# Battery pool access chair on wheels

## Who needs it
- Public pools, hotels and rehabilitation centres whose bathers cannot use steps or a ladder.
- One attendant pushes it to the edge, seats the bather, and lowers them into the water and lifts them out again.
- It serves several pools and goes into a store at night. Nothing may be fixed to the floor.

## Targets
- 200 a year.
- Rated load 136 kg.
- Seat at wheelchair height for transfer, 450 to 500 mm above the deck, and down to at least 550 mm below it.
- Full loaded lift in 40 s or less, and 30 full cycles on a charge.
- 24 V, 310 W at most, IP44 as a whole.
- Mass 185 kg.
- Width 700 mm at most. Length without the seat and what carries it: 1,300 mm at most.
- Push handle 900 to 1,100 mm high.

## Safety
- On a level deck it does not overturn with 1.4 times the rated load at full reach.
- It holds itself, loaded, on a 1 in 12 ramp as soon as the attendant lets go.
- If its wheels run over the edge at 0.8 m/s, it stays on the deck.
- A bather can be lifted out without power.
- Armrest takes 500 N at its end; handle takes 400 N.
- Gaps that close on a hand keep 100 mm (ISO 13854).

## Surroundings
- Wet tile, chlorinated water and sun.
- Flush pool edges, with no raised coping.

## Maker
- A builder of access and rehabilitation equipment with its own fabrication and assembly, and suppliers for machining, casting, moulding, forming, extrusion, printing, sewing, electronics and coating.

## Design

**Over the edge and back**

The seat has to travel more than a metre, from wheelchair height to well under the deck, and the lower part of that lies beyond the edge. The cart must stay behind the edge. So the bather hangs far out in front of the wheels, and that settles most of this machine.

I first consider a vertical mast with a boom. It keeps the same reach at every height, so the bather would travel across the deck as far out as over the pool. A swinging arm brings them in as it rises. With 770 mm between pins and a swing from 30° below level to 70° above, the raised seat stands 770 × (1 − cos 70°) = 507 mm nearer than at full reach. The seat's face hangs 689 mm under the arm's front pin and the root pin is 435 mm above the deck, so it runs from 470 above to 639 below.

A single arm would tip the seat through 100°. A second link above it makes a parallelogram and keeps the seat upright. If its pins stood straight above the arm's, 200 mm up, the two bars would close to 68 mm between centres at the top. I set them 185 up and 78 back, which leaves 121 mm at the bottom and 137 at the top. The bather sits 400 mm ahead of the front pin, so at the bottom the link pulls about 5 kN: (534 + 60 N m) / 0.121 m.

**The push**

At full reach the bather asks 1,335 N × 0.77 m = 1,028 N m at the root, and the carriage and arms bring it to about 1,260. A gearmotor there needs a reducer and a brake for all of it. A bought linear actuator under the arm does it with 12 mm pins. Its foot is 162 mm below the root pin and its eye 550 mm along the arm. The worst place is the bottom, where it acts on a 137 mm lever: 1,095 / 0.137 = 8.0 kN, against 10 rated. Its 250 mm stroke is exactly the arm's range, and at 7 mm/s takes 36 s. At its full 10 kN it draws 13 A.

The drive locks both ways. A load switch stops lowering when the seat rests on something. Without power, a 13 mm hexagon winds the rod, with a ratchet spanner clipped behind the tower.

**Holding it down**

The carriage's lowest position puts the hanger's back 669 mm ahead of the root pin. The front axle is at 508 and the pods end at 600. Parked with the edge at 630, everything on wheels is on the deck, and the hanger and the arm clear the edge by about 30 mm. The axle can't go much further forward.

At full reach the bather is 662 mm ahead of the axle: 136 × 0.662 = 90 kg m. Without ballast I estimate that the cart holds 45. Concrete would need 46 litres for 111 kg, where steel needs 14, so I use 20 mm steel plate at the rear: three slabs and the electrics' tray on the deck, and three cheeks on each side. Kept to the very rear, they would weigh 81 kg, and the cart would hold only about 165 kg on the seat's front lip, 1.2 times the rated load. So the slabs go on forward under the control box, in a neck 300 mm wide between the handle's sockets, and the cheeks start 58 mm further forward, which is 30 kg more. All the plates add about 88 kg m, for 133 in all. That is nearly 1.5 times what is needed, and it leaves 450 N on the castors.

Beyond that margin I let the cart settle rather than hold it all down with steel. Two hard feet stand 72 mm ahead of the axle and 8 mm off the deck, and they land after about 5°. The lever to the bather is then 590 mm, and the cart holds about 250 kg. The feet can hardly be lower: a 1 in 12 ramp rises over 7 mm under their front edge before the wheels climb it.

Three pairs of rubber stoppers under the rails, 13 mm off the deck, catch a cart whose wheels pass the edge. With the seat raised and loaded, the centre of mass lies near 170 mm ahead of the root pin. The rearmost stopper ends at 213, so at rest the cart would stand on them; that it skids instead of tipping in isn't shown yet.

Each front wheel has a drum brake that a spring applies with 35 N m, so the two give 875 N at the treads. A lever without a latch on the handle holds them off. Its switch lets the lift run only while the lever is let go.

**Steel above water, stainless in it**

At 200 a year I cut plate by laser, saw tube and weld. The chassis is S235, galvanised inside and out through vents, then powder-coated. A 120 × 80 × 5 cross tube carries the tower between two side plates; half of a 1.95 kN m moment into each end gives 11 MPa in torsion.

Arms, hanger and seat frame are 316. The lift arm is 100 × 60 × 3 tube: 1,580 N × 0.22 m beyond the actuator's lug gives about 19 MPa in bending, and the push along the arm adds less than 7. Its width leaves 6 mm to each tower cheek, too little for a finger. The hanger is a folded channel, 120 × 62 × 4, with about 60 MPa under the bather. Four 24 mm pins run dry in acetal bushes at under 5 MPa, so there is nothing to grease in pool water.

An injection tool doesn't suit this volume. The seat, fairings and inner shells are vacuum-formed ASA, which stands the sun; handset and console cases are sintered PA12 with aluminium lids. The pods are fixed at one post and slide at the others as they warm. All four straps end in one rotary buckle on the lap, which opens under load with a 30° turn.

**Leads and assembly**

Under the rear covers, two 12 V 9 Ah blocks stand in the tray's opening, on the top slab, and a sealed control box is screwed to the tray. Four keyed plugs join battery, motor, console and handset, so the box is wired and tested on the bench. The console's lead runs inside the handle, the motor's passes through the tower's back with a loop for its swing, and the brake cables follow the side plates. No cable goes to the seat.

The order is: weld, ream and coat; wheels; ballast, before anything overhangs; pods and handle; arms; actuator; the carriage, complete with its seat; control box and batteries; rear covers; console and handset. For service, the rear covers come off with screws, and the actuator with two pins, their clips and its plug.

**Check against the brief**

- Rated load: met on paper; 8.0 of 10 kN at the worst place.
- Seat heights: met, +470 and −639 mm.
- Lift time: met on paper, 36 s at 7 mm/s; the common 5.4 mm/s unit would take 46 s. 30 cycles: to be tested; 13 A for 36 s is 0.13 Ah, so half the battery gives 34 lifts. Lowering takes current too, which has to be measured; if 30 cycles don't fit, the blocks must grow.
- 24 V and 310 W: met; the actuator is rated at 310 W for 10 kN, and the rated load asks 8.0. IP44: to be tested; the battery bay is open underneath, where splashes would get past plain caps, so each battery tab has a soft boot bedded in silicone, and the fuse a sealed holder.
- Mass: missed. I estimate 243 kg against 185. The ballast is the reason, and I won't trade it away, so the buyer has to say whether 243 kg will do.
- Width: met, 626 mm over the armrest caps. Length: met, about 1,175 mm to the stop button. Handle: met, 995 mm to its top.
- Overturning: met on paper, on the feet, at 1.8 times the load in the middle of the seat; to be tested on its front lip, where the estimate is 1.44 times. The 30 kg in the slabs' necks and the cheeks' front ends lie 0.77 m behind the feet, so the cart holds (125 + 30 × 0.77) / 0.756 = 196 kg on the lip. The castors lift at about 160 kg there, and a deck that falls toward the pool takes some margin. As 1.44 is only 3% over 1.4 on estimated weights, a tipping test has to settle the amount of steel.
- Ramp: the brakes need 310 of their 875 N; grip on wet tile is to be tested. A sill over 8 mm stops the feet. A sharp crest catches the last stoppers: it stands 275 × 663 / (938 × 12) = 16 mm above the wheels' line there, and they are 13 up, so they must be raised.
- Edge run-over: to be tested, with the seat raised; the centre of mass then lies only about 45 mm behind the last stoppers. Without the last 30 kg of steel that would be about 15; with them the centre is (349 × 200 − 30 × 192) / 379 = 169 mm ahead of the root pin. The test must show whether the skid still pitches it over. Before that, the skid's length and its moment at the height of the centre of mass have to be worked out, and the stoppers placed to suit.
- Lifting without power: to be tested under load; the hand drive is there for it.
- Chlorinated water and sun: open. Loaded 316 can crack in an indoor pool's chlorides, and bare PA12 ages in sunlight, so rinsing and inspection rules and a UV-proof coat for the cases have to be worked out.
- Handle: met; its more loaded leg takes 73% of 400 N, which gives 114 MPa at the socket, against S235's yield of 235. Armrest: I estimate 156 MPa at the bar's cross hole, where 316 yields at about 205; to be tested.
- Hand gaps: missed in several places. The hanger's foot keeps about 103 mm to the actuator, but its flanges pass the rod's eye at about 45. At the bottom the two arms close to 66, the lower arm comes within about 17 of the actuator's tube, and it and the hanger within about 30 of the pool's edge. A warning and the attendant's eye aren't enough there: pressure-sensitive strips on the hanger's flanges and the lift arm's top and underside have to stop the drive at a touch and still let it back off. Their seals, their room at the pool's edge and above the actuator, and their lead, the first to the seat, have to be worked out; the gaps stay under 100, so the buyer must also agree.

One more limit: the motor bridge sits in a closed plastic box, so its heat at 13 A is to be tested. The end of the stroke stops it after 36 s.

I haven't yet put the pressure-sensitive strips into the model that follows, and I won't release it without them.

design.py (build123d, millimetres) builds the pieces and their assembly, and ends with product, the parts list, where each made piece names the folder of its shop programs. Part 1 of 4:

FILE: design.py
"""Mobile battery pool lift, with its seat lowered over the pool's edge, which lies toward -x.

Sizes count from the poolside under the lift arm's root pin. In the assembly z = 0 is the lowest point, the lap belt's slack in the pool,
and the wheels stand on the poolside at POOLSIDE_Z.
"""
import functools
import math

from build123d import *


# ---------------------------------------------------------------- linkage
ROOT_Z = 435
ARM_L = 770
LINK_X, LINK_Z = 78, 185  # from a lift arm pin to the levelling link's pin
POSE, ARM_LOW, ARM_HIGH = 7, -30, 70  # degrees above level
ARM_W, ARM_H, ARM_WALL, ARM_R = 100, 60, 3, 6  # no finger fits between arm and cheek
LINK_H, LINK_WALL, LINK_R = 50, 2, 4
COPE_BACK = {ARM_H: 13, LINK_H: 19}  # a tube's sawn end, from the pin
DRAIN_D, DRAIN_IN = 6, 60
BOSS_D, BOSS_L, BOSS_BORE = 60, 104, 51
BUSH_L, BUSH_FLANGE_D, BUSH_FLANGE, BUSH_PRESS, BUSH_LEAD = 25, 58, 3.2, 0.1, 1  # the seat is knurled; the flanges have 1.6 of float in their fork
BUSH_PLAY = 0.3  # pressing in and swelling in water take half of it
PIN_D, PIN_PLAY, PIN_PROUD = 24, 0.08, 6  # a pin floats in the far cheek, so the fork's width is free
SPIGOT_D, SPIGOT_SHORT = 18, 0.5  # the cap clamps the near cheek to the pin's shoulder, which keeps the pin from turning
ZINC = 0.2  # room in the chassis' pin holes, which keep their zinc
CAP_D, CAP_T = 28, 6
SUNK_D = {6: 13.44, 8: 17.92}  # heads of ISO 10642
END_TAP, END_TAP_L, END_DRILL_L = 8, 18, 23
CHANNEL_W, CHANNEL_T, CHANNEL_R = 120, 4, 5  # tower and hanger; only the hanger is folded
POOL_EDGE = -630  # the cart stands on the poolside, its front axle 100 to 150 from a flush edge; beyond it the seat hangs below the deck, over the water

# ---------------------------------------------------------------- actuator: 10 kN with 12 mm eyes
STROKE, RETRACTED, ROD_SPEED = 250, 440, 7  # mm a second at full load
FOOT_X, FOOT_Z = -40, 273  # the whole stroke, from limit switch to limit switch, is the arm's range
TOOL_HOLE = 32  # in each side plate: the extension that drills and reams the foot lugs passes through it
EYE_ALONG, EYE_DROP = 550, 52
EYE_D, FOOT_EYE_W, ROD_EYE_W = 28, 30, 27.5
ROD_D, ROD_L, TUBE_END = 30, 400, 350
CLEVIS_D, CLEVIS_PLAY, CLEVIS_HEAD_D, CLEVIS_HEAD = 12, 0.06, 18, 3  # cold-drawn bar, 500 MPa yield
CLIP_D, CLIP_T = 9, 1.1  # DIN 6799
LUG_T, LUG_R, LUG_FLOAT = 6, 16, 1
PAD_L, PAD_W, PAD_T = 130, 84, 6
CLEVIS_FLOAT = 1.5  # under the clip, for the lugs' coat and their scatter as welded
CLEVIS_GRIP = FOOT_EYE_W + LUG_FLOAT + 2 * LUG_T + CLEVIS_FLOAT
CLEVIS_L = CLEVIS_GRIP + 5
CRANK_AF, CRANK_AT, CRANK_L = 13, 62, 14  # the hexagon that winds the rod without power: 4 mm a turn, 16 N m at full load
SPANNER_D, SPANNER_L, SPANNER_Z, SPANNER_OFF, SPANNER_CLIPS, SPANNER_CLIP_T = 14, 210, 625, 14, (450, 570), 0.6  # its ratchet spanner, clipped behind the tower

# ---------------------------------------------------------------- pods: circles (x, z, radius) with their tangents; a negative radius is hollow
HUB_X, HUB_Z, HUB_R = 255, 218, 198
FAIRING = [(-522, 100, 78), (HUB_X, HUB_Z, HUB_R), (-130, 700, -400), (-478, 160, 122)]
FAIRING_ROUND, FAIRING_ROUND_H = (26, 20, 40, 46), 34  # how far the edge rolls in at each circle, and over what height
SHELL = [(-524, 100, 72), (-72, 66, 38), (-127, 175, 93), (-478, 150, 118)]
SHELL_ROUND, SHELL_ROUND_H = (13, 13, 13, 13), 13
POD_Y, PLATE_T = 211, 4  # the side plates' inner faces
PLATE_GAP, POST_HOLE, POST_SLIDE = 4, 7, 6  # the pods shrink and grow about their middle post; the others sit in slots
SKIN, DRAFT = 3, 3.5
POST_D, POST_L, POST_TAP_L, POST_DRILL_L = 20, 80, 22, 26
SPACER_L, SPACER_BORE, RIM_GAP = 91, 8, 1  # the posts bear on the side plate, not the shell's rim
FAIRING_H, SHELL_H = PLATE_T + POST_L + SKIN, SPACER_L + SKIN - RIM_GAP
SHELL_POSTS = [(-460, 217), (-300, 165), (-115, 205)]
LOW_POST = (-405, 72)  # the screw behind the wheel goes into the side plate; its post has room to slide round it
REAR_POSTS = [(20, 250), (330, 340)]
DISC_D, DISC_T, DISC_ROUND = 336, 8, 6
# notches in the skirts: x from, x to, z up to, depth from the rim
CASTOR_NOTCH = (275, 480, 182, 50)
SHELL_NOTCHES = [(-630, -420, 100, 70)]
SHELL_REAR, KEYHOLE_D = -34, 10  # the brake cable leaves by a hole that is open to the rim

# ---------------------------------------------------------------- chassis
AXLE_X, WHEEL_D, WHEEL_W, HUB_W = -508, 160, 50, 56  # as far forward as the pods allow: this axle is the tipping line until the front feet land
AXLE_Z = WHEEL_D / 2
AXLE_D, COLLAR_D, COLLAR_T, WHEEL_FLOAT = 20, 28, 12.4, 0.4
SLEEVE_D, SLEEVE_L, SLEEVE_PLAY = 25, 47, 0.3  # the axles go in after galvanising
RAIL_W, RAIL_H, RAIL_WALL, RAIL_R, RAIL_Z = 40, 80, 3, 6, 100
RAIL_FROM, CROSS_FROM, CROSS_W, CROSS_WALL, CROSS_R = -572, 5, 120, 5, 8
RAIL_TO = CROSS_FROM + CROSS_W + 6
RAIL_Y, RAIL_TOP = POD_Y + PLATE_T + RAIL_W / 2, RAIL_Z + RAIL_H / 2
VENT_D, CROSS_VENT_Y, RAIL_DRAINS = 12, 190, (-475, 100)  # the zinc runs through every hollow
RAIL_WINDOW, RAIL_WINDOW_XS = (110, 44), (-340, -210)  # they leave narrow laps on the rail, which are welded all round; none lies where the plate bends most
# if the wheels run over the edge, the cart skids on three pairs of stoppers in turn, all ahead of the loaded centre of mass with the seat raised
STOPPER_XS = (-433, -333, -233)
STOPPER_D, STOPPER_H, STOPPER_OUT, WELD_NUT_D, WELD_NUT_L = 40, 25, 2, 18, 22  # 13 above the deck
# an overloaded cart settles on two hard feet, which outriggers carry under the very noses of the pods
OUTRIGGER_X, OUTRIGGER_T, OUTRIGGER_L, OUTRIGGER_LAND, OUTRIGGER_NECK, OUTRIGGER_END = -580, 20, 80, 5, 20, 10
OUTRIGGER_TAP_L, OUTRIGGER_DRILL_L = 14, 18
FRONT_FOOT_H, FRONT_FOOT_STUD, FRONT_FOOT_CLEAR = 10, 12, 8  # the feet clear the start of a 1 in 12 ramp
OUTRIGGER_Z = FRONT_FOOT_CLEAR + FRONT_FOOT_H
FAIRING_NOTCHES = [*((x - STOPPER_D / 2 - 5, x + STOPPER_D / 2 + 5, 60, 50) for x in (OUTRIGGER_X, *STOPPER_XS)), CASTOR_NOTCH]
CASTOR_X, CASTOR_Y, CASTOR_H, CASTOR_D, CASTOR_W, CASTOR_TRAIL = 385, 132, 195, 160, 45, 45
CASTOR_PLATE, CASTOR_HOLES = (110, 135, 5), (80, 105)  # EN 12532 top plate
DECK_T = 12
DECK_TOP = CASTOR_H + DECK_T
TOWER_FRONT, TOWER_BACK, TOWER_TOP, TOWER_BACK_T = -28, 120, 650, 10
TOWER_KNEE, TOWER_TOE_Z, TOWER_TOE_W = 160, 74, 8  # each cheek goes on down the cross tube's front wall, and is welded to it
LEAD_HOLE_Y, LEAD_HOLE_Z, LEAD_HOLE_D, GROMMET_HOLE = -30, 322, 30, 14  # the motor's plug passes through the tower
# with the arm level the cart holds 133 kg m about the front axle against the 90 of a 136 kg bather; the ballast fills the room at the rear
BALLAST_T, BALLAST_COUNT, BALLAST_HOLE = 20, 3, 20
SLAB_FROM, SLAB_TO, SLAB_W, TRAY_FROM, TRAY_NECK = 266, 432, 406, 148, 196  # 8 clear of the side plates, for their welds
SLAB_NECK = (132, 300)  # x from, width: the slabs go on forward between the handle's sockets, up to the tower's weld
SLAB_BOLTS = [(295, -178), (295, 178), (400, 0)]  # heads down, over the castors' pedals
CHEEK_R, CHEEK_FRONT, CHEEK_FOOT = 185, 150, 182  # the castors swing under the plates
CHEEK_BOLTS, CHEEK_PEGS = [(295, 365), (370, 315)], [(240, 235), (380, 235)]  # the plates hang on the pegs until they are bolted
PEG_D, PEG_L = 18, 62

# ---------------------------------------------------------------- dead-man brake: springs apply a drum in each front wheel unless the lever is held to the handle
BRAKE_D, BRAKE_T, BRAKE_PLATE_T = 90, 12, 3
CAM_UP, CAM_ARM, CAM_D, CAM_SWING, CAM_TIP = 30, 38, 10, 13, 5
SPRING_D, SPRING_WIRE, SPRING_COILS, SPRING_FREE = 12.4, 1.8, 16.5, 66  # 80 N applied, which gives 35 N m a wheel; 119 N held off
SPRING_SEAT, SPRING_IN, SPRING_GUIDE = 12, 7, (8, 30)
CABLE_D, CABLE_IN, CABLE_STOP, TORQUE_PEG, TORQUE_PEG_D = 5, 5, 60, (90, 85), 10  # from the axle
SPRING_L = CABLE_STOP - SPRING_SEAT / 2 - CAM_TIP
CABLE_Z, CABLE_HOLE = AXLE_Z + CAM_UP + CAM_ARM, (230, 191, 16)
LEVER_AT, LEVER_TURN, LEVER_BOLT_L = 630, 45, 60  # on the far leg, under the attendant's right palm
LEVER_BASE, LEVER_PIVOT, LEVER_HEEL, LEVER_L, LEVER_W = (46, 90), (32, -10), 20, 150, 16  # 40 N at the grip holds both brakes off
LEVER_SET, LEVER_SWING, LEVER_LEAD = 30, 25, 25  # degrees from the leg when let go, and in from there; the switch's lead above the bolt

# ---------------------------------------------------------------- rear covers and handle
DRUM_R, DRUM_T, DRUM_W, DRUM_FOOT = 188, 2, 420, 188  # inside radius of the front cover; the rear one laps over it
DRUM_SEAM, DRUM_LAP, DRUM_LEG_GAP = 2.5, 5.5, 7.5  # degrees: the seam behind the top, half the lap, half the gap for a handle leg
DRUM_FRONT_SCREWS, DRUM_REAR_SCREWS, DRUM_LAP_SCREWS = (-100, 100), (-150, 0, 150), (-130, 0, 130)
CLINCH_HOLE = 6.4  # self-clinching nut M5
DRUM_LEAD = (-12, -140)  # the handset's socket: degrees from the top, y
DRUM_LEG_Y, DRUM_TOWER_Y, DRUM_TOWER_END = 170, 68, -44
HANDLE_D, HANDLE_WALL, HANDLE_R, HANDLE_L, HANDLE_LEAN, HANDLE_X, HANDLE_START = 35, 2, 100, 820, 20, 190, 12
SOCKET_D, SOCKET_WALL, SOCKET_L, SOCKET_SCREW = 45, 4.5, 150, 80  # a screw passes the leg's front wall and presses its rear wall to the socket
HANDLE_Y = POD_Y - SOCKET_D / 2
RUNG_D, RUNG_AT, RUNG_IN = 16, 700, 5
RUNG_TAP_L, RUNG_DRILL_L = 14, 18  # the rung's near end takes the holster's screw
HOLSTER_LEAN, LEAD_OUT_AT = 28, 176

# ---------------------------------------------------------------- hanger and seat: x and z from the lift arm's nose pin
HANGER_FRONT, HANGER_BACK, HANGER_KNEE, HANGER_DROP = -64, -2, 60, 703  # what goes below the deck stays 160 or more ahead of the front axle
HANGER_NECK, HANGER_LOBE = (-42, 30), (32, -16, 25)  # z and radius where the flanges widen; x, z and radius of their corner behind the pin
HEAD_TOP, HEAD_X = LINK_Z + 30, 21
BACK_TO, BACK_DRAIN, BACK_VENT = -380, 12, 4  # the plate that closes the hanger's back slopes in to the web, which leaves a hand's 100 (ISO 13854) to the actuator
KNEE_TOP, KNEE_TOE = -590, -200  # two plates tie the hanger's flanges to the beam's sides
BEAM_H, BEAM_WALL, BEAM_R, BEAM_FRONT = 40, 2.5, 3.5, -516
BEAM_HEEL = 35  # degrees: the beam's rear end is undercut, which leaves the same 100 to the motor
BEARER_W, BEARER_L, BEARER_T, SEAT_BOLT_Y = 50, 210, 8, 85
RIB_XS, RIB_L, RIB_TIP = (-318, -413, -508), 370, 10  # they carry the seat's sides in a transfer
LAP_X, FRONT_BEARER_X, BATHER_X = -276, -460, -400
SEAT_T, SEAT_X, SEAT_LEAN, SEAT_PULL, SEAT_DRAFT = 6, -176, 15, 40, 3
SEAT_PAN_L, SEAT_BACK_L, SEAT_BEND = 390, 266, 90  # from the corner of pan and back
SEAT_Z = -HANGER_DROP + BEARER_T + SEAT_T
SEAT_W, SEAT_DISH = 430, 12.7
SEAT_SECTION = [(125, 0, 110), (250, 22, 0)]  # y, rise, radius
SEAT_ROLL, SEAT_CORNER, SEAT_SHOULDER = 20, 40, 135  # radii: the rim all round, the front corners, the back's arch
PAN_RIM, PAN_RIM_SLOPE, BACK_RIM, BEND_RIM = 8, 3, 18, 12  # the rim ends so far under the face, and deepens toward the front lip; at the bend, so far along the pull
BAR_NOTCH = (30, 4)  # the back's rim straddles both bars: width, and floor under the face
BAR_D, BAR_L, BAR_UP, BAR_TAP_Y = 22, 614, 208, 58  # BAR_UP: along the seat's back from its corner
REST_T, REST_HUB, REST_TIP, REST_TAIL, REST_L, REST_TAIL_L, REST_ROUND = 32, 23, 13, 9, 312, 92, 6
WAVE_GAP, END_PLATE_T, STOP_W, STOP_L = 2, 8, 16, 38
RAISED_STOP, LOWERED_STOP = 86, 55  # along the armrest's tail
STOP_BAR_L, STOP_FLAT, STOP_FLAT_L = 602, 1.5, 27  # the raised armrests bear on flats
END_PLATE_Y = BAR_L / 2 - REST_T - WAVE_GAP - END_PLATE_T
BRACKET_Y = 36
WEB_T, LAP_W, STRAP_W, KEEPER_W = 1.5, 50, 38, 25  # webbing
# all four straps meet in one buckle on the lap: it stays on the near belt, and a turn of its knob drops the tongues of the other three
BUCKLE_Y, BUCKLE_UP, TAIL_L = -95, 14, 114
BUCKLE_D, BUCKLE_T, BUCKLE_BAR, BAR_AT, TONGUE_PITCH = 84, 14, 5, 58, 56
JAW_SLOPE, JAW_BITE, JAW_BACK = 60, 0.2, 14  # each lap belt's pull slides a knurled bar against a jaw, which pinches the free tail
BLADE_W, BLADE_T, BLADE_TIP, LATCH_AT, LATCH_D = 16, 3, 6, 15, 8
KNOB_D, KNOB_T, KNOB_STEM, KNOB_TURN = 60, 4, 12, 30
SLACK_OUT, SLACK_DROP = 125, 90  # the lap belt's spare length stands over the far edge, and hangs under the seat
STRAP_SKEW, LONG_FOLD_Y, SHORT_FOLD_Y, BIGHT_Y, BIGHT_L = 58, 225, 83, -250, 40
ANCHOR_T, ANCHOR_SLOT, ANCHOR_BAR = 4, (25, 31), 10  # from the bolt; each belt is turned round its anchor's bar and box-stitched
STRAP_Y, STRAP_SEAM, GRIP_BASE, GRIP_SIZE = 86, (174, 218), 4, (48, 40, 15)  # each shoulder strap goes on as a tail through a cam buckle behind the back
FOLDS, FOLD_TOP, FOLD_L, FOLD_PITCH = 6, -532, 150, 6.2  # the tail's spare 900 mm, folded in a keeper

TRAY_T, TRAY_TAP_L, TRAY_DRILL_L = 20, 10, 13  # the tray is the top plate of the ballast
TRAY_Z = DECK_TOP + BALLAST_COUNT * BALLAST_T
BATTERY, BATTERY_X = (65, 151, 94), 318  # 12 V 9 Ah block with 6.3 mm tabs
BATTERY_GAP, BATTERY_PAD = 4, (50, 6, 60)  # foam pads between the blocks and under their clamps take up their scatter
BATTERY_Y = (BATTERY[1] + BATTERY_GAP) / 2
TAB_X, TAB_IN, TAB_H = 20, 14, 6
TAB_BOX, TAB_LEAD, BOOT_WALL = (8, 10, 9), 4, 2  # a tab with its receptacle, its lead, and the boot that seals both
CLAMP_W, CLAMP_T, CLAMP_SCREW_X, CLAMP_Y = 25, 1.5, 50, BATTERY_Y + 15
FUSE, FUSE_X, FUSE_SCREW_Y = (14, 36, 34), 366, 26
WALL, LID_T, CASE_DRAFT, PIN_DRAFT = 3, 3, 1, 0.55
GASKET_T, LID_GAP = 3, 2  # a lid stops on the bosses, and squeezes its foam by a third
SEAL_GAP = 1  # under a gland, for a rubber washer of 1.25
POST_R, PILOT_D, RIB_T = 3.5, 2.9, 1.4  # bosses for 3.5 mm thread-forming screws
BOX, BOX_R, BOX_EDGE, BOX_X, BOX_FIXING = (110, 150, 52), 8, 4.5, 205, (82, 170)
BOARD, BOARD_HOLES, BOARD_UP = (92, 104, 1.6), (82, 94), 11
BOARD_PLUGS = {"battery": (-18, 42, 2), "motor": (-18, -42, 2), "console": (18, 42, 6), "handset": (18, -42, 3)}  # x, y, ways
POWER_PITCH, SIGNAL_PITCH, TERMINAL_ENTRY = 5.08, 2.5, 7
PORT_Z = 24
PORTS = {"battery": (21, 1), "motor": (21, -1), "console": (16, 1), "handset": (16, -1)}  # thread of the socket, end of the box
PLUGS = {21: (20, 25, 50), 16: (12, 15, 42)}  # coupling thread (M12 to IEC 61076-2-101), outside, length
PORT_FLANGE, PORT_NOSE = 3, 10
GLAND_HOLE, DRUM_PORT = 12.2, PORTS["handset"][0] + 0.5
# the console's panel, gasket and lid are a sealed case behind the handle's tube; its front is a drained hood over the tube, the glands and the grommets
CONSOLE_W, CONSOLE_Y, CONSOLE_LOW, CONSOLE_HIGH, CONSOLE_FRONT, CONSOLE_REAR, CONSOLE_R = 196, -36, 32, 68, 28, 74, 44
PANEL_EDGE, HOOD_EDGE, CONSOLE_SEAT, WELL_D = 20, 36, 3, 7.8  # the screws' heads lie deep in wells, outside the seal
CASE_WALL, RIM_W, LIP_T, LID_PLAY, PILOT_L = 1.6, 5, 1.5, 0.4, 19  # the printed cases: a lip round the rim locates and hides gasket and lid
CONSOLE_SCREW_X, CONSOLE_SCREW_LOW, CONSOLE_SCREW_HIGH = 40, -22, 56
CONSOLE_SCREWS = [(s * CONSOLE_SCREW_X, y) for s in (-1, 1) for y in (CONSOLE_SCREW_LOW, CONSOLE_SCREW_HIGH)]
EAR_T, EAR_ROOT, EAR_R = 4, 22, 6.5  # two ears are welded across the back of the tube, and the four screws clamp the console to them
CONSOLE_LID = HANDLE_D / 2 + EAR_T
CONSOLE_RIM = CONSOLE_LID + LID_T + LID_GAP
HOOD_DEEP, PANEL_DEEP = CONSOLE_FRONT + CONSOLE_LID, CONSOLE_REAR - CONSOLE_RIM
PANEL_ROW = (CONSOLE_HIGH - CONSOLE_LOW) / 2
PANEL = {"stop": (59, PANEL_ROW, 22.3), "key": (20, PANEL_ROW, 22.3), "up": (-12, PANEL_ROW, 19.2), "down": (-42, PANEL_ROW, 19.2),  # x, y, hole; 22 mm to IEC 60947-5-1
         "lamp": (-66, PANEL_ROW + 12, 12.2), "jack": (-66, PANEL_ROW - 12, 12.2)}
CONSOLE_LEADS = {"console": (-15, 5, GROMMET_HOLE), "switch": (15, 3, 8)}  # x, diameter, hole in the handle: each has a gland and a grommet that are tight on it
GLAND_UP, GROMMET_LEAN, CONSOLE_DRAIN = 44, 45, (10, 2)
TERMINAL, TERMINAL_EAR, TERMINAL_SCREW, TERMINAL_POST = (30, 12, 10), 2, 19, 9  # each terminal block is screwed to two posts
HANDSET, HANDSET_HEAD = (108, 122, 52), (92, 180, 38)  # width, length from the foot, depth: the full grip, and the head that steps down from it
HANDSET_R, HANDSET_EDGE, HANDSET_INSET = 26, 14, 15
HANDSET_BUTTONS, HANDSET_TERMINAL = [(82, HANDSET[2]), (145, HANDSET_HEAD[2])], 46  # from the foot; the face that carries each button
HOLSTER_H, HOLSTER_FLOOR, HOLSTER_STAND, HOLSTER_PLAY, HOLSTER_SLOT, HEAD_ROOM = 52, 20, 20, 0.6, 22, 6


# ================================================================ outlines
STANDING = (Align.CENTER, Align.CENTER, Align.MIN)


def polar(length, degrees):
    return Vector(length * math.cos(math.radians(degrees)), length * math.sin(math.radians(degrees)))


def heading(v):
    return math.degrees(math.atan2(v.Y, v.X))


def belt(circles):
    """The face inside a belt laid anticlockwise round circles (x, y, radius)."""
    centres, radii, normals = [Vector(c[:2]) for c in circles], [c[2] for c in circles], []
    for k in range(len(circles)):
        step = centres[(k + 1) % len(circles)] - centres[k]
        normals.append(heading(step) - math.degrees(math.acos((radii[k] - radii[(k + 1) % len(circles)]) / step.length)))
    edges = []
    for k, (centre, r) in enumerate(zip(centres, radii)):
        enter, leave, ahead = normals[k - 1], normals[k], (k + 1) % len(circles)
        if r:
            middle = enter + ((leave - enter) % 360 if r > 0 else -((enter - leave) % 360)) / 2
            edges.append(Edge.make_three_point_arc(*(centre + polar(r, a) for a in (enter, middle, leave))))
        edges.append(Edge.make_line(centre + polar(r, leave), centres[ahead] + polar(radii[ahead], leave)))
    return Face(Wire(edges))


def rounded(corners):
    """The face inside corners (x, y, radius)."""
    with BuildSketch() as sketch:
        with BuildLine():
            FilletPolyline(*[c[:2] for c in corners], radius=[c[2] for c in corners], close=True)
        make_face()
    return sketch.face()


def runs(corners):
    """The straights and bends of an open path through corners (x, y, radius): (start, heading, length, turn) each."""
    points, out = [Vector(c[:2]) for c in corners], []
    at = points[0]
    for k in range(1, len(points)):
        way = heading(points[k] - points[k - 1])
        turn = (heading(points[k + 1] - points[k]) - way + 180) % 360 - 180 if k + 1 < len(points) else 0
        back = corners[k][2] * math.tan(math.radians(abs(turn) / 2))
        end = points[k] - polar(back, way)
        out.append((at, way, (end - at).length, 0))
        if turn:
            out.append((end, way, corners[k][2] * math.radians(abs(turn)), turn))
            at = points[k] + polar(back, way + turn)
    return out


def station(run, share, aside=0):
    """The point at that share of a run, set aside to its left."""
    start, way, length, turn = run
    if not turn:
        return start + polar(length * share, way) + polar(aside, way + 90)
    r = length / math.radians(turn)
    return start + polar(r, way + 90) + polar(aside - r, way + 90 + turn * share)


def track(path, aside=0):
    return [Edge.make_three_point_arc(*(station(run, s, aside) for s in (0, 0.5, 1))) if run[3] else Edge.make_line(station(run, 0, aside), station(run, 1, aside)) for run in path]


def band(path, right, left):
    """The face between two offsets of a path."""
    ends = [Edge.make_line(station(run, s, right), station(run, s, left)) for run, s in ((path[0], 0), (path[-1], 1))]
    return Face(Wire([*track(path, right), *track(path, left), *ends]))


def tube_section(w, h, wall, r):
    with BuildSketch() as sketch:
        RectangleRounded(w, h, r)
        RectangleRounded(w - 2 * wall, h - 2 * wall, r - wall, mode=Mode.SUBTRACT)
    return sketch.sketch


def turned(*profile):
    """A solid of revolution about z through (radius, z)."""
    with BuildPart() as part:
        with BuildSketch(Plane.XZ):
            with BuildLine():
                Polyline(*profile, close=True)
            make_face()
        revolve(axis=Axis.Z)
    return part.part


def blind_thread(d, pitch, tapped, drilled):
    """A tapped hole down from z = 0, with its countersink and the drill's point."""
    core = (d - pitch) / 2
    return turned((0, 0), (d / 2 + 0.3, 0), (d / 2, -0.3), (d / 2, -tapped), (core, -tapped), (core, -drilled), (0, -drilled - 0.36 * core))


def pointing(at, way):
    return Location(Plane(at, z_dir=way))


def upright(y, x=0, z=0):
    """Stands a flat piece in the side view: its x stays, its y points up, its z toward the viewer."""
    return Pos(x, y, z) * Rot(90, 0, 0)


def crosswise(x, z):
    """Stands a flat piece across the cart: its y points up, its z to the rear."""
    return Location(Plane((x, 0, z), x_dir=(0, 1, 0), z_dir=(1, 0, 0)))


def both(inner, thick, x=0, z=0):
    """Near and far place of a flat piece whose inner face is that far from the middle."""
    return [upright(-inner, x, z), upright(inner + thick, x, z)]


def outward(y, x=0, z=0):
    """Near and far place of a round piece whose z points away from the middle."""
    return [pointing((x, s * y, z), (0, s, 0)) for s in (-1, 1)]


def inward(y, x=0, z=0):
    return [pointing((x, s * y, z), (0, -s, 0)) for s in (-1, 1)]


def spot(place, *point):
    return tuple((place * Pos(*point)).position)


# ================================================================ worked-out places
ARM = Pos(0, 0, ROOT_Z) * Rot(0, POSE, 0)
LINK = Pos(LINK_X, 0, LINK_Z) * ARM
HANGER = Pos(spot(ARM, -ARM_L, 0, 0))
POOLSIDE_Z = max(HANGER_DROP + ANCHOR_T + WEB_T + SLACK_DROP - HANGER.position.Z, 0)
CART = Pos(0, 0, POOLSIDE_Z)
PIVOTS = [spot(place, x, 0, 0) for x in (0, -ARM_L) for place in (ARM, LINK)]


def rod_eye(degrees):
    return Vector(spot(Pos(0, 0, ROOT_Z) * Rot(0, degrees, 0), -EYE_ALONG, 0, -EYE_DROP))


FOOT, EYE = Vector(FOOT_X, 0, FOOT_Z), rod_eye(POSE)
THRUST = (EYE - FOOT).normalized()
ACTUATOR = Location(Plane(FOOT, x_dir=THRUST, z_dir=(THRUST.Z, 0, -THRUST.X)))
HANDLE = Pos(HANDLE_X, 0, DECK_TOP) * Rot(0, HANDLE_LEAN, 0)
SOCKETS = [HANDLE * Pos(HANDLE_D / 2 + SOCKET_WALL - SOCKET_D / 2, s * HANDLE_Y, 0) for s in (-1, 1)]
CONSOLE = Location(Plane(spot(HANDLE, 0, CONSOLE_Y, HANDLE_L), x_dir=(0, 1, 0), z_dir=(1, 0, 0)))
HOLSTER = Pos(spot(HANDLE, 0, -HANDLE_Y, RUNG_AT)) * Rot(0, -HOLSTER_LEAN, 0) * Rot(90, 0, 0)
HANDSET_RIM = HOLSTER_STAND + WALL + HEAD_ROOM + LID_T + LID_GAP
GRIP = HOLSTER * Pos(0, -HOLSTER_FLOOR, HANDSET_RIM)
CONTROL = Pos(BOX_X, 0, TRAY_Z + TRAY_T)
LEVER = HANDLE * Pos(0, HANDLE_Y, LEVER_AT) * Rot(0, 0, LEVER_TURN)
SEAT = HANGER * Pos(SEAT_X, 0, SEAT_Z) * Rot(0, -SEAT_PULL, 0)


def on_back(up, out=0):
    """A point of the hanger, up the seat's back from its corner and out in front of it."""
    return Vector(SEAT_X, SEAT_Z) + polar(up, 90 - SEAT_LEAN) + polar(out, 180 - SEAT_LEAN)


TAIL_TAPER = math.degrees(math.asin((REST_HUB - REST_TAIL) / REST_TAIL_L))


def flank(along, side, half):
    """The centre of a stop, half thick, that lies against the armrest's tail, from its pivot."""
    return Vector(0, -along) + polar(REST_HUB - along * math.sin(math.radians(TAIL_TAPER)) + half, side * (90 - TAIL_TAPER) - 90)


BAR = on_back(BAR_UP, -SEAT_T - BAR_D / 2)
LOW_BAR = flank(RAISED_STOP, -1, BAR_D / 2 - STOP_FLAT)
STOP = flank(LOWERED_STOP, 1, STOP_W / 2).rotate(Axis.Z, 90)
REST = HANGER * Pos(BAR.X, 0, BAR.Y)


# ================================================================ skin
def pod(circles, rolls, roll_h, height, wall=0, below=0):
    """A pod's body on its rim at z = 0; with a wall, the room inside it."""
    skirt, slope = height - roll_h, math.tan(math.radians(DRAFT))
    rows = [(z, [wall + z * slope] * len(circles)) for z in (-below + (skirt + below) * k / 6 for k in range(6))]
    for k in range(7):
        a = math.radians(14 * k)
        z = skirt + (roll_h - wall) * math.sin(a) / math.sin(math.radians(84))
        rows.append((z, [wall + z * slope + (roll - wall) * (1 - math.cos(a)) for roll in rolls]))
    return Solid.make_loft([Pos(0, 0, z) * belt([(x, y, r - i) for (x, y, r), i in zip(circles, insets)]).outer_wire() for z, insets in rows])


FAIRING_FORM = (FAIRING, FAIRING_ROUND, FAIRING_ROUND_H, FAIRING_H)
SHELL_FORM = (SHELL, SHELL_ROUND, SHELL_ROUND_H, SHELL_H)
KEYHOLE = (SHELL_REAR, CABLE_Z, CABLE_IN - RIM_GAP)


@functools.cache
def pod_cover(form_name):
    form, notches, holes = {"fairing": (FAIRING_FORM, FAIRING_NOTCHES, []), "shell": (SHELL_FORM, SHELL_NOTCHES, [*SHELL_POSTS, LOW_POST])}[form_name]
    with BuildPart() as cover:
        add(pod(*form))
        add(pod(*form, wall=SKIN, below=2), mode=Mode.SUBTRACT)
        for x0, x1, top, depth in notches:
            with Locations((x0, -10, -1)):
                Box(x1 - x0, top + 10, depth + 1, align=Align.MIN, mode=Mode.SUBTRACT)
        for x, y in holes:
            with Locations((x, y, form[3])):
                Cylinder(3.3, 4 * SKIN, mode=Mode.SUBTRACT)
        if holes:
            with Locations(pointing(KEYHOLE, (1, 0, 0))):
                Cylinder(KEYHOLE_D / 2, 4 * SKIN, mode=Mode.SUBTRACT)
    return cover.part


def mirrored(shape):
    with BuildPart() as other:
        add(shape)
        mirror(about=Plane.YZ, mode=Mode.REPLACE)
    return other.part


def make_near_fairing():
    return pod_cover("fairing")


def make_far_fairing():
    return mirrored(pod_cover("fairing"))


def make_far_shell():
    return pod_cover("shell")


def make_near_shell():
    return mirrored(pod_cover("shell"))


def make_disc():
    with BuildPart() as disc:
        Cylinder(DISC_D / 2, DISC_T, align=STANDING)
        fillet(disc.edges().sort_by(Axis.Z)[-1], DISC_ROUND)
    return disc.part


def make_fairing_post():
    with BuildPart() as post:
        add(turned((0, 0), (POST_D / 2 - 0.5, 0), (POST_D / 2, -0.5), (POST_D / 2, -POST_L), (0, -POST_L)))
        add(blind_thread(6, 1, POST_TAP_L, POST_DRILL_L), mode=Mode.SUBTRACT)
    return post.part


def make_shell_post():
    return turned((SPACER_BORE / 2, 0), (POST_D / 2, 0), (POST_D / 2, -SPACER_L), (SPACER_BORE / 2, -SPACER_L))


def drum_path(rear):
    """A rear cover's inner face, from its foot over the hub to the lap."""
    r = DRUM_R + DRUM_T * rear
    side, turn = (1, 90 - DRUM_SEAM + DRUM_LAP) if rear else (-1, -90 - DRUM_SEAM - DRUM_LAP)
    return [(Vector(side * r, DRUM_FOOT - HUB_Z), 90, HUB_Z - DRUM_FOOT, 0), (Vector(side * r, 0), 90, r * math.radians(abs(turn)), turn)]


def on_drum(degrees, y, r):
    """A place on the covers, about the hub, with z outward."""
    return Rot(0, degrees, 0) * Pos(0, y, r)


def drum_gap(first, last):
    """The wedge about the hub between two angles from the top."""
    return Face(Wire.make_polygon([(0, 0), *(polar(3 * DRUM_R, 90 - a) for a in (first, (first + last) / 2, last))]))


def drum_cover(rear):
    r = DRUM_R + DRUM_T * rear
    with BuildPart() as cover:
        with BuildSketch(Plane.XZ):
            add(band(drum_path(rear), *((-DRUM_T, 0) if rear else (0, DRUM_T))))
        extrude(amount=DRUM_W / 2, both=True)
        with BuildSketch(Plane.XZ.offset(DRUM_LEG_Y), Plane.XZ.offset(-DRUM_W)):
            add(drum_gap(DRUM_SEAM - DRUM_LEG_GAP, DRUM_SEAM + DRUM_LEG_GAP))
        extrude(amount=DRUM_W - DRUM_LEG_Y, mode=Mode.SUBTRACT)
        with Locations([on_drum(DRUM_SEAM, y, r) for y in DRUM_LAP_SCREWS]):
            Cylinder(3 if rear else CLINCH_HOLE / 2, 4 * DRUM_T, mode=Mode.SUBTRACT)
        with Locations([pointing(((1 if rear else -1) * r, y, CASTOR_H + DECK_T / 2 - HUB_Z), (1, 0, 0)) for y in (DRUM_REAR_SCREWS if rear else DRUM_FRONT_SCREWS)]):
            Cylinder(3, 4 * DRUM_T, mode=Mode.SUBTRACT)
        if not rear:
            with BuildSketch(Plane.XZ):
                add(drum_gap(-110, DRUM_TOWER_END))
            extrude(amount=DRUM_TOWER_Y, both=True, mode=Mode.SUBTRACT)
            with Locations(on_drum(*DRUM_LEAD, r)):
                Cylinder(DRUM_PORT / 2, 4 * DRUM_T, mode=Mode.SUBTRACT)
    return cover.part


def make_front_cover():
    return drum_cover(False)


def make_battery_cover():
    return drum_cover(True)


def pulled(point):
    """A point of the side view, from the corner of pan and back, as it lies when the seat's pull points up."""
    return point.rotate(Axis.Z, -SEAT_PULL)


def seat_across():
    return runs([*((-y, h, r) for y, h, r in SEAT_SECTION[::-1]), *SEAT_SECTION])


def seat_outline():
    """The seat's drafted sides where they meet z = 0."""
    slope, out = math.tan(math.radians(SEAT_DRAFT)), SEAT_ROLL / math.cos(math.radians(SEAT_DRAFT))
    front, top = pulled(Vector(SEAT_ROLL - SEAT_PAN_L, -SEAT_ROLL)), pulled(on_back(SEAT_BACK_L - SEAT_ROLL, -SEAT_ROLL) - on_back(0))
    half = [(front.X - front.Y * slope - out, SEAT_W / 2 + front.Y * slope, SEAT_CORNER + front.Y * slope), (top.X + top.Y * slope + out, SEAT_W / 2 - top.Y * slope, SEAT_SHOULDER)]
    return rounded([*((x, -y, r) for x, y, r in half), *half[::-1]])


@functools.cache
def seat_body():
    """All that lies under the seat's face, along its pull."""
    spine = runs([(*tuple(pulled(p))[:2], r) for p, r in ((Vector(-SEAT_PAN_L - 100, 0), 0), (Vector(), SEAT_BEND), (polar(SEAT_BACK_L + 100, 90 - SEAT_LEAN), 0))])
    start, way = spine[0][0], polar(1, spine[0][1])
    across = Plane((start.X, 0, start.Y), x_dir=(0, 1, 0), z_dir=(way.X, 0, way.Y)) * Wire(track(seat_across()))
    dish = Shell.sweep(across, Wire([Plane.XZ * edge for edge in track(spine)]))
    with BuildPart() as body:
        extrude(seat_outline(), SEAT_PAN_L, dir=(0, 0, 1), taper=SEAT_DRAFT)
        add(ShapeList(body.part.split(dish, Keep.ALL)).solids().sort_by(Axis.Z)[0], mode=Mode.REPLACE)
        sides = [face for face in body.faces() if face.bounding_box().min.Z < 1]
        fillet([edge for edge in body.edges() if sum(edge in face.edges() for face in sides) == 1], SEAT_ROLL)
    return body.part


PAN_TRIM = Rot(0, SEAT_PULL, 0) * Pos(0, 0, -PAN_RIM) * Rot(0, -PAN_RIM_SLOPE, 0)
BACK_TRIM = Rot(0, SEAT_PULL + SEAT_LEAN - 90, 0) * Pos(0, 0, -BACK_RIM)
BAR_NOTCHES = (BAR_UP, BAR_UP + LOW_BAR.dot(polar(1, 90 - SEAT_LEAN)))


def seat_bolts():
    """Places of the bolts on the seat's face, on the hanger: four in the pan, two in the back."""
    pan = [Pos(x, s * SEAT_BOLT_Y, SEAT_Z) for x in (LAP_X, FRONT_BEARER_X) for s in (-1, 1)]
    return pan + [Pos(on_back(BAR_UP).X, s * BAR_TAP_Y, on_back(BAR_UP).Y) * Rot(0, SEAT_LEAN - 90, 0) for s in (-1, 1)]


def seat_shell():
    with BuildPart() as shell:
        add(seat_body())
        offset(amount=-SEAT_T, openings=shell.faces().sort_by(Axis.Z)[0])
    return shell.part


def make_seat():
    with BuildPart() as seat:
        add(seat_shell())
        for trim in (PAN_TRIM, BACK_TRIM, Pos(0, 0, BEND_RIM)):
            split(bisect_by=Plane(trim))
        with Locations([BACK_TRIM * Pos(up, s * SEAT_W / 2) for up in BAR_NOTCHES for s in (-1, 1)]):
            Box(BAR_NOTCH[0], SEAT_W / 3, 2 * (BACK_RIM - BAR_NOTCH[1]), mode=Mode.SUBTRACT)
        with Locations([SEAT.inverse() * HANGER * place for place in seat_bolts()]):
            Cylinder(3.3, 4 * SEAT_T, mode=Mode.SUBTRACT)
            add(turned((0, 1), (SUNK_D[6] / 2 + 1, 1), (0, -SUNK_D[6] / 2)), mode=Mode.SUBTRACT)
    return seat.part


def armrest_outline():
    tail, hub, tip = (0, -REST_TAIL_L, REST_TAIL), (0, 0, REST_HUB), (0, REST_L, REST_TIP)
    return belt([tail, hub, tip, hub])


def make_armrest():
    with BuildPart() as rest:
        extrude(armrest_outline(), REST_T, dir=(0, 0, 1))
        fillet(rest.edges().filter_by(Plane.XY), REST_ROUND)
        Cylinder(BAR_D / 2 + 0.1, 3 * REST_T, mode=Mode.SUBTRACT)
    return rest.part


# ================================================================ belts
def webbing(corners, width):
    """A strap whose middle follows corners (x, y, radius)."""
    with BuildPart() as strap:
        extrude(band(runs(corners), -WEB_T / 2, WEB_T / 2), width / 2, both=True)
    return strap.part


def creases(corners):
    """A strap that starts level and is folded at corners (point, radius) in space. For its start, each fold and its end: the angle toward its face,
    the length on its middle line, how far the fold's line runs along the strap for each mm across, and sections (middle, that line, face)."""
    ways = [(b - a).normalized() for (a, _), (b, _) in zip(corners, corners[1:])]
    at, face = corners[0][0], Vector(0, 0, 1)
    out = [(0, 0, 0, [(at, face.cross(ways[0]), face)])]
    for (corner, r), way, onward in zip(corners[1:], ways, ways[1:]):
        left, line = face.cross(way), face.cross(onward - way)
        line /= line.dot(left)
        axis, side = Axis((0, 0, 0), -line), math.copysign(1, onward.dot(face))
        drift = axis.direction * way.dot(axis.direction)
        angle = (way - drift).get_angle(onward - drift)
        length = r * math.radians(angle) * line.length
        centre = corner + line * (at - corner).dot(left) - way * r * math.tan(math.radians(angle / 2)) * line.length + face * side * r
        faces = [(share, face.rotate(axis, side * angle * share)) for share in (k / 6 for k in range(7))]
        out.append((side * angle, length, line.dot(way), [(centre - f * side * r + drift * length * share, line, f) for share, f in faces]))
        at, _, face = out[-1][3][-1]
    return [*out, (0, 0, 0, [(at + ways[-1] * (corners[-1][0] - at).dot(ways[-1]), face.cross(ways[-1]), face)])]


def folded_strap(corners):
    folds = [[Wire.make_polygon([middle + line * a * STRAP_W / 2 + face * b * WEB_T / 2 for a, b in ((-1, -1), (1, -1), (1, 1), (-1, 1))]) for middle, line, face in sections] for *_, sections in creases(corners)]
    skins = [*(Shell.make_loft([before[-1], fold[0]], ruled=True) for before, fold in zip(folds, folds[1:])), *(Shell.make_loft(fold) for fold in folds[1:-1])]
    with BuildPart() as strap:
        add(Solid(Shell([Face(folds[0][0]), Face(folds[-1][0]), *(face for skin in skins for face in skin.faces())])))
    return strap.part


LAP_TOP = SEAT_Z + SEAT_DISH + BUCKLE_UP + WEB_T / 2
BELT_EDGE, PLY = SEAT_W / 2 + 2, WEB_T + 0.1  # the seat's draft widens it toward the bend
LOOP_H, LOOP_R = BUCKLE_BAR + WEB_T, 1.6 * WEB_T
STRAP_X = LAP_X + TONGUE_PITCH


def sewn_loop(low):
    """The end of a lap belt that runs at height low under its anchor: from the seam, over the bar and down through the slot."""
    turn, edge = SEAT_BOLT_Y + ANCHOR_SLOT[1] - LOOP_R, SEAT_BOLT_Y + ANCHOR_SLOT[1] + ANCHOR_BAR
    return [(edge + 12 + 1.5 * LAP_W, low + PLY, 0), (edge + 12, low + PLY, 5), (edge + 1, low + LOOP_H, 5), (turn, low + LOOP_H, LOOP_R), (turn, low, LOOP_R)]


def round_bar(bar):
    """A strap's way (y, z) round a bar of the buckle, and back onto itself."""
    turn, high = bar - LOOP_H / 2, LAP_TOP + LOOP_H
    return [(turn, LAP_TOP, LOOP_R), (turn, high, LOOP_R), (bar + 4, high, 5), (bar + 16, LAP_TOP + PLY, 5)]


def through_adjuster(bar):
    """A lap belt's way (y, z) round its lock bar, down between bar and jaw, and out under the jaw."""
    high, back = LAP_TOP + LOOP_H, LAP_TOP + PLY
    over = bar + LOOP_H / 2 * math.tan(math.radians(JAW_SLOPE / 2))
    return [*round_bar(bar)[:2], (over, high, LOOP_R), (over + (high - back) / math.tan(math.radians(JAW_SLOPE)), back, LOOP_R)]


def lap_belt(buckle_y, short):
    """Half of the lap belt (y, z): from its anchor under the bearer round the seat's edge, and through its adjuster to a free tail; the long half has the slack."""
    low, bar, back = -HANGER_DROP - ANCHOR_T - WEB_T / 2, buckle_y + BAR_AT, LAP_TOP + PLY
    clear, out = BELT_EDGE + 10, BELT_EDGE + SLACK_OUT
    bight = [(BELT_EDGE, low, 3), (BELT_EDGE, LAP_TOP, 3)] if short else [(clear, low, 12), (clear, low - SLACK_DROP, 25), (out - 40, low - SLACK_DROP, 40), (out, LAP_TOP, 14)]
    path = [*sewn_loop(low), *bight, *through_adjuster(bar)]
    path += [(BELT_EDGE + PLY, back, 3 + PLY), (BELT_EDGE + PLY, LAP_TOP - TAIL_L, 0)] if short else [(bar + 16 + 1.5 * LAP_W, back, 0)]
    return path, LAP_W


def in_space(point, y):
    return Vector(point.X, y, point.Y)


def tongue_loop(side):
    """A shoulder strap's end, from its box stitch round the bar of the near or far tongue."""
    loop = round_bar(side * BUCKLE_Y + BAR_AT)
    return [(Vector(STRAP_X, side * y, z), r) for y, z, r in [(loop[-1][0] + 1.5 * STRAP_W, loop[-1][1], 0), *loop[::-1]]]


def flat_fold(at, way, onward, step):
    """The two corners at which a strap turns over and goes on one step above itself."""
    line = (way + onward).normalized()
    return [(at, LOOP_R), (at + step + line * step.length / math.tan(math.radians(line.get_angle(way))), LOOP_R)]


def up_the_back(path, bends, skew):
    """Leads a shoulder strap on through bends (x and z, radius) to its seam on the back's top, drifting to the near side by the skew angle."""
    end = STRAP_SEAM[1] - STRAP_W / 2 * math.sin(math.radians(skew))
    for point, r in [*bends, (on_back(STRAP_SEAM[0] - 4, WEB_T / 2), 20), (on_back(end, WEB_T / 2), 0)]:
        last = path[-1][0]
        path = [*path, (in_space(point, last.Y - (in_space(point, last.Y) - last).length * math.tan(math.radians(skew))), r)]
    return path


def long_shoulder_strap():
    """From its tongue along the lap belt to the far edge, and from there across the back to the near shoulder."""
    fold = flat_fold(Vector(STRAP_X, LONG_FOLD_Y, LAP_TOP), Vector(0, 1), polar(1, -STRAP_SKEW), Vector(0, 0, 2 * LOOP_H))
    return up_the_back([*tongue_loop(1), *fold], [(Vector(STRAP_X + 32, fold[-1][0].Z), 5), (on_back(110, 28), 20)], STRAP_SKEW)

def short_shoulder_strap():
    """From its tongue round a bight at the near edge, along the foot of the back, and up to the far shoulder."""
    bight = Vector(STRAP_X, LAP_TOP)
    foot = bight + polar(BIGHT_L, (90 - SEAT_LEAN) / 2)
    fold = flat_fold(in_space(foot, SHORT_FOLD_Y), Vector(0, 1), in_space(polar(1, 90 - SEAT_LEAN), 0), in_space(polar(LOOP_H, -SEAT_LEAN), 0))
    above = Vector(fold[-1][0].X, fold[-1][0].Z) + polar(STRAP_W, 90 - SEAT_LEAN)
    return up_the_back([*tongue_loop(-1), (in_space(bight, BIGHT_Y), LOOP_R), (in_space(foot, BIGHT_Y), LOOP_R), *fold], [(above, 20)], 0)


GRIP_OUT = -SEAT_T - BAR_D - GRIP_BASE - WEB_T / 2
FOLD_X = on_back(BAR_UP - 18, GRIP_OUT).X


def strap_tail():
    """From its seam on a shoulder strap over the back's top, through the cam buckle and into its folds. Let out, it makes each strap 1.2 m long or more."""
    out = 1.5 * WEB_T
    top = SEAT_BACK_L + WEB_T / 2
    lead = [(on_back(STRAP_SEAM[0], out), 0), (on_back(top, out), SEAT_ROLL + WEB_T / 2), (on_back(top, GRIP_OUT), 10), (on_back(BAR_UP - 18, GRIP_OUT), 10)]
    folds = [(FOLD_X + (k + step) * FOLD_PITCH, FOLD_TOP - FOLD_L * (1 - k % 2), 1.5 * WEB_T) for k in range(FOLDS - 1) for step in (0, 1)]
    return [*((p.X, p.Y, r) for p, r in lead), *folds, (folds[-1][0], FOLD_TOP, 0)], STRAP_W


BELTS = {
    "near lap": lap_belt(-BUCKLE_Y, True),
    "far lap": lap_belt(BUCKLE_Y, False),
    "tail": strap_tail(),
}


def make_near_lap_belt():
    return webbing(*BELTS["near lap"])


def make_far_lap_belt():
    return webbing(*BELTS["far lap"])


def make_long_shoulder_strap():
    return folded_strap(long_shoulder_strap())


def make_short_shoulder_strap():
    return folded_strap(short_shoulder_strap())


def make_strap_tail():
    return webbing(*BELTS["tail"])


def make_lap_anchor():
    """A belt's end plate; the belt pulls along x."""
    near, far = ANCHOR_SLOT
    side, end = LAP_W / 2 + 1.5, far + ANCHOR_BAR
    with BuildSketch() as outline:
        add(belt([(0, 0, 11), (near, -side, 7), (end - 7, -side, 7), (end - 7, side, 7), (near, side, 7)]))
        with Locations(((near + far) / 2, 0)):
            SlotOverall(2 * side + 2, far - near, rotation=90, mode=Mode.SUBTRACT)
    return plate(outline.face(), ANCHOR_T, [(0, 0, 6.6)])


def make_cam_buckle():
    """Its base lies on z = 0 about its screw, and the strap comes in along -x."""
    w, length, high = GRIP_SIZE
    with BuildPart() as buckle:
        with Locations((6, 0, 0)):
            Box(length, w, high, align=STANDING)
        fillet(buckle.edges().filter_by(Axis.Y).group_by(Axis.Z)[-1], 6)
        with Locations((6, 0, GRIP_BASE)):
            Box(length, STRAP_W + 2, high, align=STANDING, mode=Mode.SUBTRACT)
        with Locations((17, 0, GRIP_BASE + WEB_T + 4.4)):  # the toothed cam, sprung into the webbing
            Cylinder(4.5, STRAP_W + 4, rotation=(90, 0, 0))
        with Locations((0, 0, GRIP_BASE)):
            add(turned((0, 0), (SUNK_D[6] / 2, 0), (3.2, 3.2 - SUNK_D[6] / 2), (3.2, -GRIP_BASE), (0, -GRIP_BASE)), mode=Mode.SUBTRACT)
    return buckle.part


def make_keeper():
    wide = (FOLDS - 1) * FOLD_PITCH + WEB_T
    with BuildPart() as keeper:
        with BuildSketch():
            RectangleRounded(wide + 2 * WEB_T, STRAP_W + 2 * WEB_T, WEB_T)
            Rectangle(wide, STRAP_W, mode=Mode.SUBTRACT)
        extrude(amount=KEEPER_W / 2, both=True)
    return keeper.part


def make_tongue(width):
    """A strap's end fitting, as it lies in the buckle: its blade points to y = 0, and the webbing goes round its bar."""
    half, neck = width / 2 + 4, BAR_AT - 14
    side = [(BLADE_W / 2, BLADE_TIP, 6), (BLADE_W / 2, neck - 6, 3), (half, neck, 4), (half, BAR_AT + BUCKLE_BAR / 2 + 1, 2)]
    with BuildPart() as tongue:
        with BuildSketch():
            add(rounded([*side, *((-x, y, r) for x, y, r in side[::-1])]))
            with Locations((0, BAR_AT)):
                Rectangle(width + 1, BUCKLE_BAR + 8, mode=Mode.SUBTRACT)
            with Locations((0, LATCH_AT)):
                Circle(LATCH_D / 2, mode=Mode.SUBTRACT)
        extrude(amount=BLADE_T / 2, both=True)
        with Locations((0, BAR_AT)):
            Cylinder(BUCKLE_BAR / 2, width + 2, rotation=(0, 90, 0))
    return tongue.part


def make_lap_tongue():
    """A tongue with a tilt-lock adjuster: lifting its jaw's end frees the belt."""
    half, slope = LAP_W / 2 + 4, math.radians(JAW_SLOPE)
    low, high, face = PLY + WEB_T - LOOP_H / 2, LOOP_H / 2, BUCKLE_BAR / 2 + WEB_T - JAW_BITE
    lips = [(BAR_AT + (face - z * math.cos(slope)) / math.sin(slope), z, 0.5) for z in (high, low)]
    with BuildPart() as tongue:
        add(make_tongue(LAP_W))  # the bar that slides on its rails is drawn locked, as part of it
        with Locations([(s * (half - BLADE_T / 2), BAR_AT) for s in (-1, 1)]):
            Box(BLADE_T, JAW_BACK, BLADE_T, align=(Align.CENTER, Align.MIN, Align.CENTER))
        with BuildSketch(Plane.YZ):
            add(rounded([*lips, (BAR_AT + JAW_BACK, low, 1), (BAR_AT + JAW_BACK, high, 1)]))
        extrude(amount=half, both=True)
    return tongue.part


def tongue_place(row, side):
    """Row -1 is the lap belt's, row 1 the shoulder straps'."""
    return Pos(row * TONGUE_PITCH / 2, 0) * Rot(0, 0, 90 - 90 * side)


def make_buckle():
    with BuildPart() as buckle:
        Cylinder(BUCKLE_D / 2, BUCKLE_T)
        fillet(buckle.edges().filter_by(GeomType.CIRCLE), 3)
        for place in (tongue_place(-1, 1), tongue_place(1, -1), tongue_place(1, 1)):
            with Locations(place * Pos(0, BLADE_TIP - 1)):
                Box(BLADE_W + 1, BUCKLE_D, BLADE_T + 0.2, align=(Align.CENTER, Align.MIN, Align.CENTER), mode=Mode.SUBTRACT)
            with Locations(place * Pos(0, LATCH_AT)):  # the sprung latch pins that the knob's cam draws are drawn as part of the body
                Cylinder(LATCH_D / 2 - 0.05, BLADE_T + 1)
        add(tongue_place(-1, -1) * make_lap_tongue())
        Cylinder(KNOB_STEM / 2 + 0.05, BUCKLE_T, align=STANDING, mode=Mode.SUBTRACT)
    return buckle.part


def make_buckle_knob():
    with BuildPart() as knob:
        add(turned((0, -BUCKLE_T / 2), (KNOB_STEM / 2, -BUCKLE_T / 2), (KNOB_STEM / 2, 0), (KNOB_D / 2, 0), (KNOB_D / 2 - 1, KNOB_T), (0, KNOB_T)))
        with BuildSketch(Plane.XY.offset(KNOB_T)):
            SlotOverall(KNOB_D - 4, 10)
        extrude(amount=2 * KNOB_T)
        fillet(knob.edges().group_by(Axis.Z)[-1], 2)
    return knob.part


# ================================================================ chassis
def plate(face, thick, holes=()):
    """A flat piece on z = 0 with round holes (x, y, diameter)."""
    with BuildPart() as flat:
        with BuildSketch():
            add(face)
            for x, y, d in holes:
                with Locations((x, y)):
                    Circle(d / 2, mode=Mode.SUBTRACT)
        extrude(amount=thick)
    return flat.part


def make_side_plate():
    with BuildSketch() as outline:
        add(belt([(x, y, r - SKIN - PLATE_GAP) for x, y, r in FAIRING]))
        add(rounded([(CASTOR_X - 120, 0, 0), (HUB_X + HUB_R, 0, 0), (HUB_X + HUB_R, CHEEK_FOOT, 0), (CASTOR_X - 120, CHEEK_FOOT, 20)]), mode=Mode.SUBTRACT)
        with Locations([(x, RAIL_Z) for x in RAIL_WINDOW_XS]):
            SlotOverall(*RAIL_WINDOW, mode=Mode.SUBTRACT)
        for post in SHELL_POSTS[:-1] + REAR_POSTS:
            with Locations(post):
                SlotCenterToCenter(POST_SLIDE, POST_HOLE, rotation=heading(Vector(post) - Vector(SHELL_POSTS[-1])), mode=Mode.SUBTRACT)
    holes = [(AXLE_X, AXLE_Z, SLEEVE_D + 0.3), (AXLE_X + TORQUE_PEG[0], AXLE_Z + TORQUE_PEG[1], TORQUE_PEG_D + 0.8), (*SHELL_POSTS[-1], POST_HOLE), (*LOW_POST, 6), (FOOT_X, FOOT_Z, TOOL_HOLE)]
    return plate(outline.face(), PLATE_T, [*holes, *((*p, 17.5) for p in CHEEK_BOLTS), *((*p, PEG_D + 0.3) for p in CHEEK_PEGS)])


def make_rail():
    with BuildPart() as rail:
        with BuildSketch(Plane.YZ.offset(RAIL_FROM)):
            add(tube_section(RAIL_W, RAIL_H, RAIL_WALL, RAIL_R))
        extrude(amount=RAIL_TO - RAIL_FROM)
        with Locations(upright(0, AXLE_X, AXLE_Z - RAIL_Z)):
            Cylinder(SLEEVE_D / 2, RAIL_H, mode=Mode.SUBTRACT)
        with Locations(upright(0, LOW_POST[0], LOW_POST[1] - RAIL_Z)):
            Cylinder(SPACER_BORE / 2, RAIL_H, mode=Mode.SUBTRACT)
        with Locations([(x, 0, -RAIL_H / 2) for x in RAIL_DRAINS + STOPPER_XS]):
            Cylinder(VENT_D / 2, 4 * RAIL_WALL, mode=Mode.SUBTRACT)
    return rail.part


def make_cross_tube():
    with BuildPart() as tube:
        with BuildSketch(Plane.XZ):
            add(tube_section(CROSS_W, RAIL_H, CROSS_WALL, CROSS_R))
        extrude(amount=POD_Y, both=True)
        with Locations([(0, s * CROSS_VENT_Y) for s in (-1, 1)]):
            Cylinder(VENT_D / 2, 2 * RAIL_H, mode=Mode.SUBTRACT)
    return tube.part


def castor_bolts():
    return [(CASTOR_X + a * CASTOR_HOLES[0] / 2, s * CASTOR_Y + b * CASTOR_HOLES[1] / 2) for s in (-1, 1) for a in (-1, 1) for b in (-1, 1)]


DECK_FROM, DECK_TO = HUB_X - DRUM_R, HUB_X + DRUM_R + DRUM_T
EDGE_TAP_L, EDGE_DRILL_L = 12, 15


def deck_outline():
    notch, back = CHANNEL_W / 2 + 0.3, TOWER_BACK
    return rounded([(DECK_FROM, -POD_Y, 0), (DECK_TO, -POD_Y, 0), (DECK_TO, POD_Y, 0), (DECK_FROM, POD_Y, 0), (DECK_FROM, notch, 0), (back, notch, 0), (back, -notch, 0), (DECK_FROM, -notch, 0)])


def deck_edge_holes():
    return [((DECK_FROM, y, DECK_T / 2), (-1, 0, 0)) for y in DRUM_FRONT_SCREWS] + [((DECK_TO, y, DECK_T / 2), (1, 0, 0)) for y in DRUM_REAR_SCREWS]


def deck_drains():
    """Under the handle's legs and the batteries."""
    return [*((HANDLE_X, s * HANDLE_Y, VENT_D) for s in (-1, 1)), (BATTERY_X, 0, BALLAST_HOLE)]


def make_deck():
    with BuildPart() as deck:
        add(plate(deck_outline(), DECK_T, [*((*p, 10) for p in castor_bolts()), *((*p, 17.5) for p in SLAB_BOLTS), *deck_drains(), CABLE_HOLE]))
        with Locations([pointing(*hole) for hole in deck_edge_holes()]):
            add(blind_thread(5, 0.8, EDGE_TAP_L, EDGE_DRILL_L), mode=Mode.SUBTRACT)
    return deck.part


TOWER_PINS = [(0, ROOT_Z), (LINK_X, ROOT_Z + LINK_Z)]


def tower_cheek(hole):
    cope = [(CROSS_FROM - TOWER_TOE_W, TOWER_TOE_Z, 3), (CROSS_FROM, TOWER_TOE_Z, 0), (CROSS_FROM, RAIL_TOP, CROSS_R)]
    outline = rounded([*cope, (TOWER_BACK, RAIL_TOP, 0), (TOWER_BACK, TOWER_TOP, 0), (TOWER_FRONT, TOWER_TOP, 30), (TOWER_FRONT, TOWER_KNEE, 100)])
    return plate(outline, CHANNEL_T, [(*p, hole + ZINC) for p in TOWER_PINS])


def make_tower_cheek():
    return tower_cheek(SPIGOT_D)


def make_far_tower_cheek():
    return tower_cheek(PIN_D)


def infill(length):
    """The outline of a plate that is welded between two cheeks."""
    return Face(Wire.make_polygon([(x, s * (CHANNEL_W / 2 - CHANNEL_T)) for x, s in ((0, -1), (length, -1), (length, 1), (0, 1))]))


def make_tower_back():
    return plate(infill(TOWER_TOP - RAIL_TOP), TOWER_BACK_T, [(LEAD_HOLE_Z - RAIL_TOP, LEAD_HOLE_Y, LEAD_HOLE_D), *((z - RAIL_TOP, 0, 5) for z in SPANNER_CLIPS)])


def make_foot_lug():
    back = TOWER_BACK - TOWER_BACK_T
    return plate(belt([(CROSS_FROM + 14, RAIL_TOP, 0), (back, RAIL_TOP, 0), (back, FOOT_Z - 5, 0), (FOOT_X, FOOT_Z, LUG_R - 1)]), LUG_T, [(FOOT_X, FOOT_Z, CLEVIS_D + ZINC)])


AXLE_END, AXLE_TAIL = COLLAR_T + HUB_W + WHEEL_FLOAT, SPIGOT_SHORT - SLEEVE_L
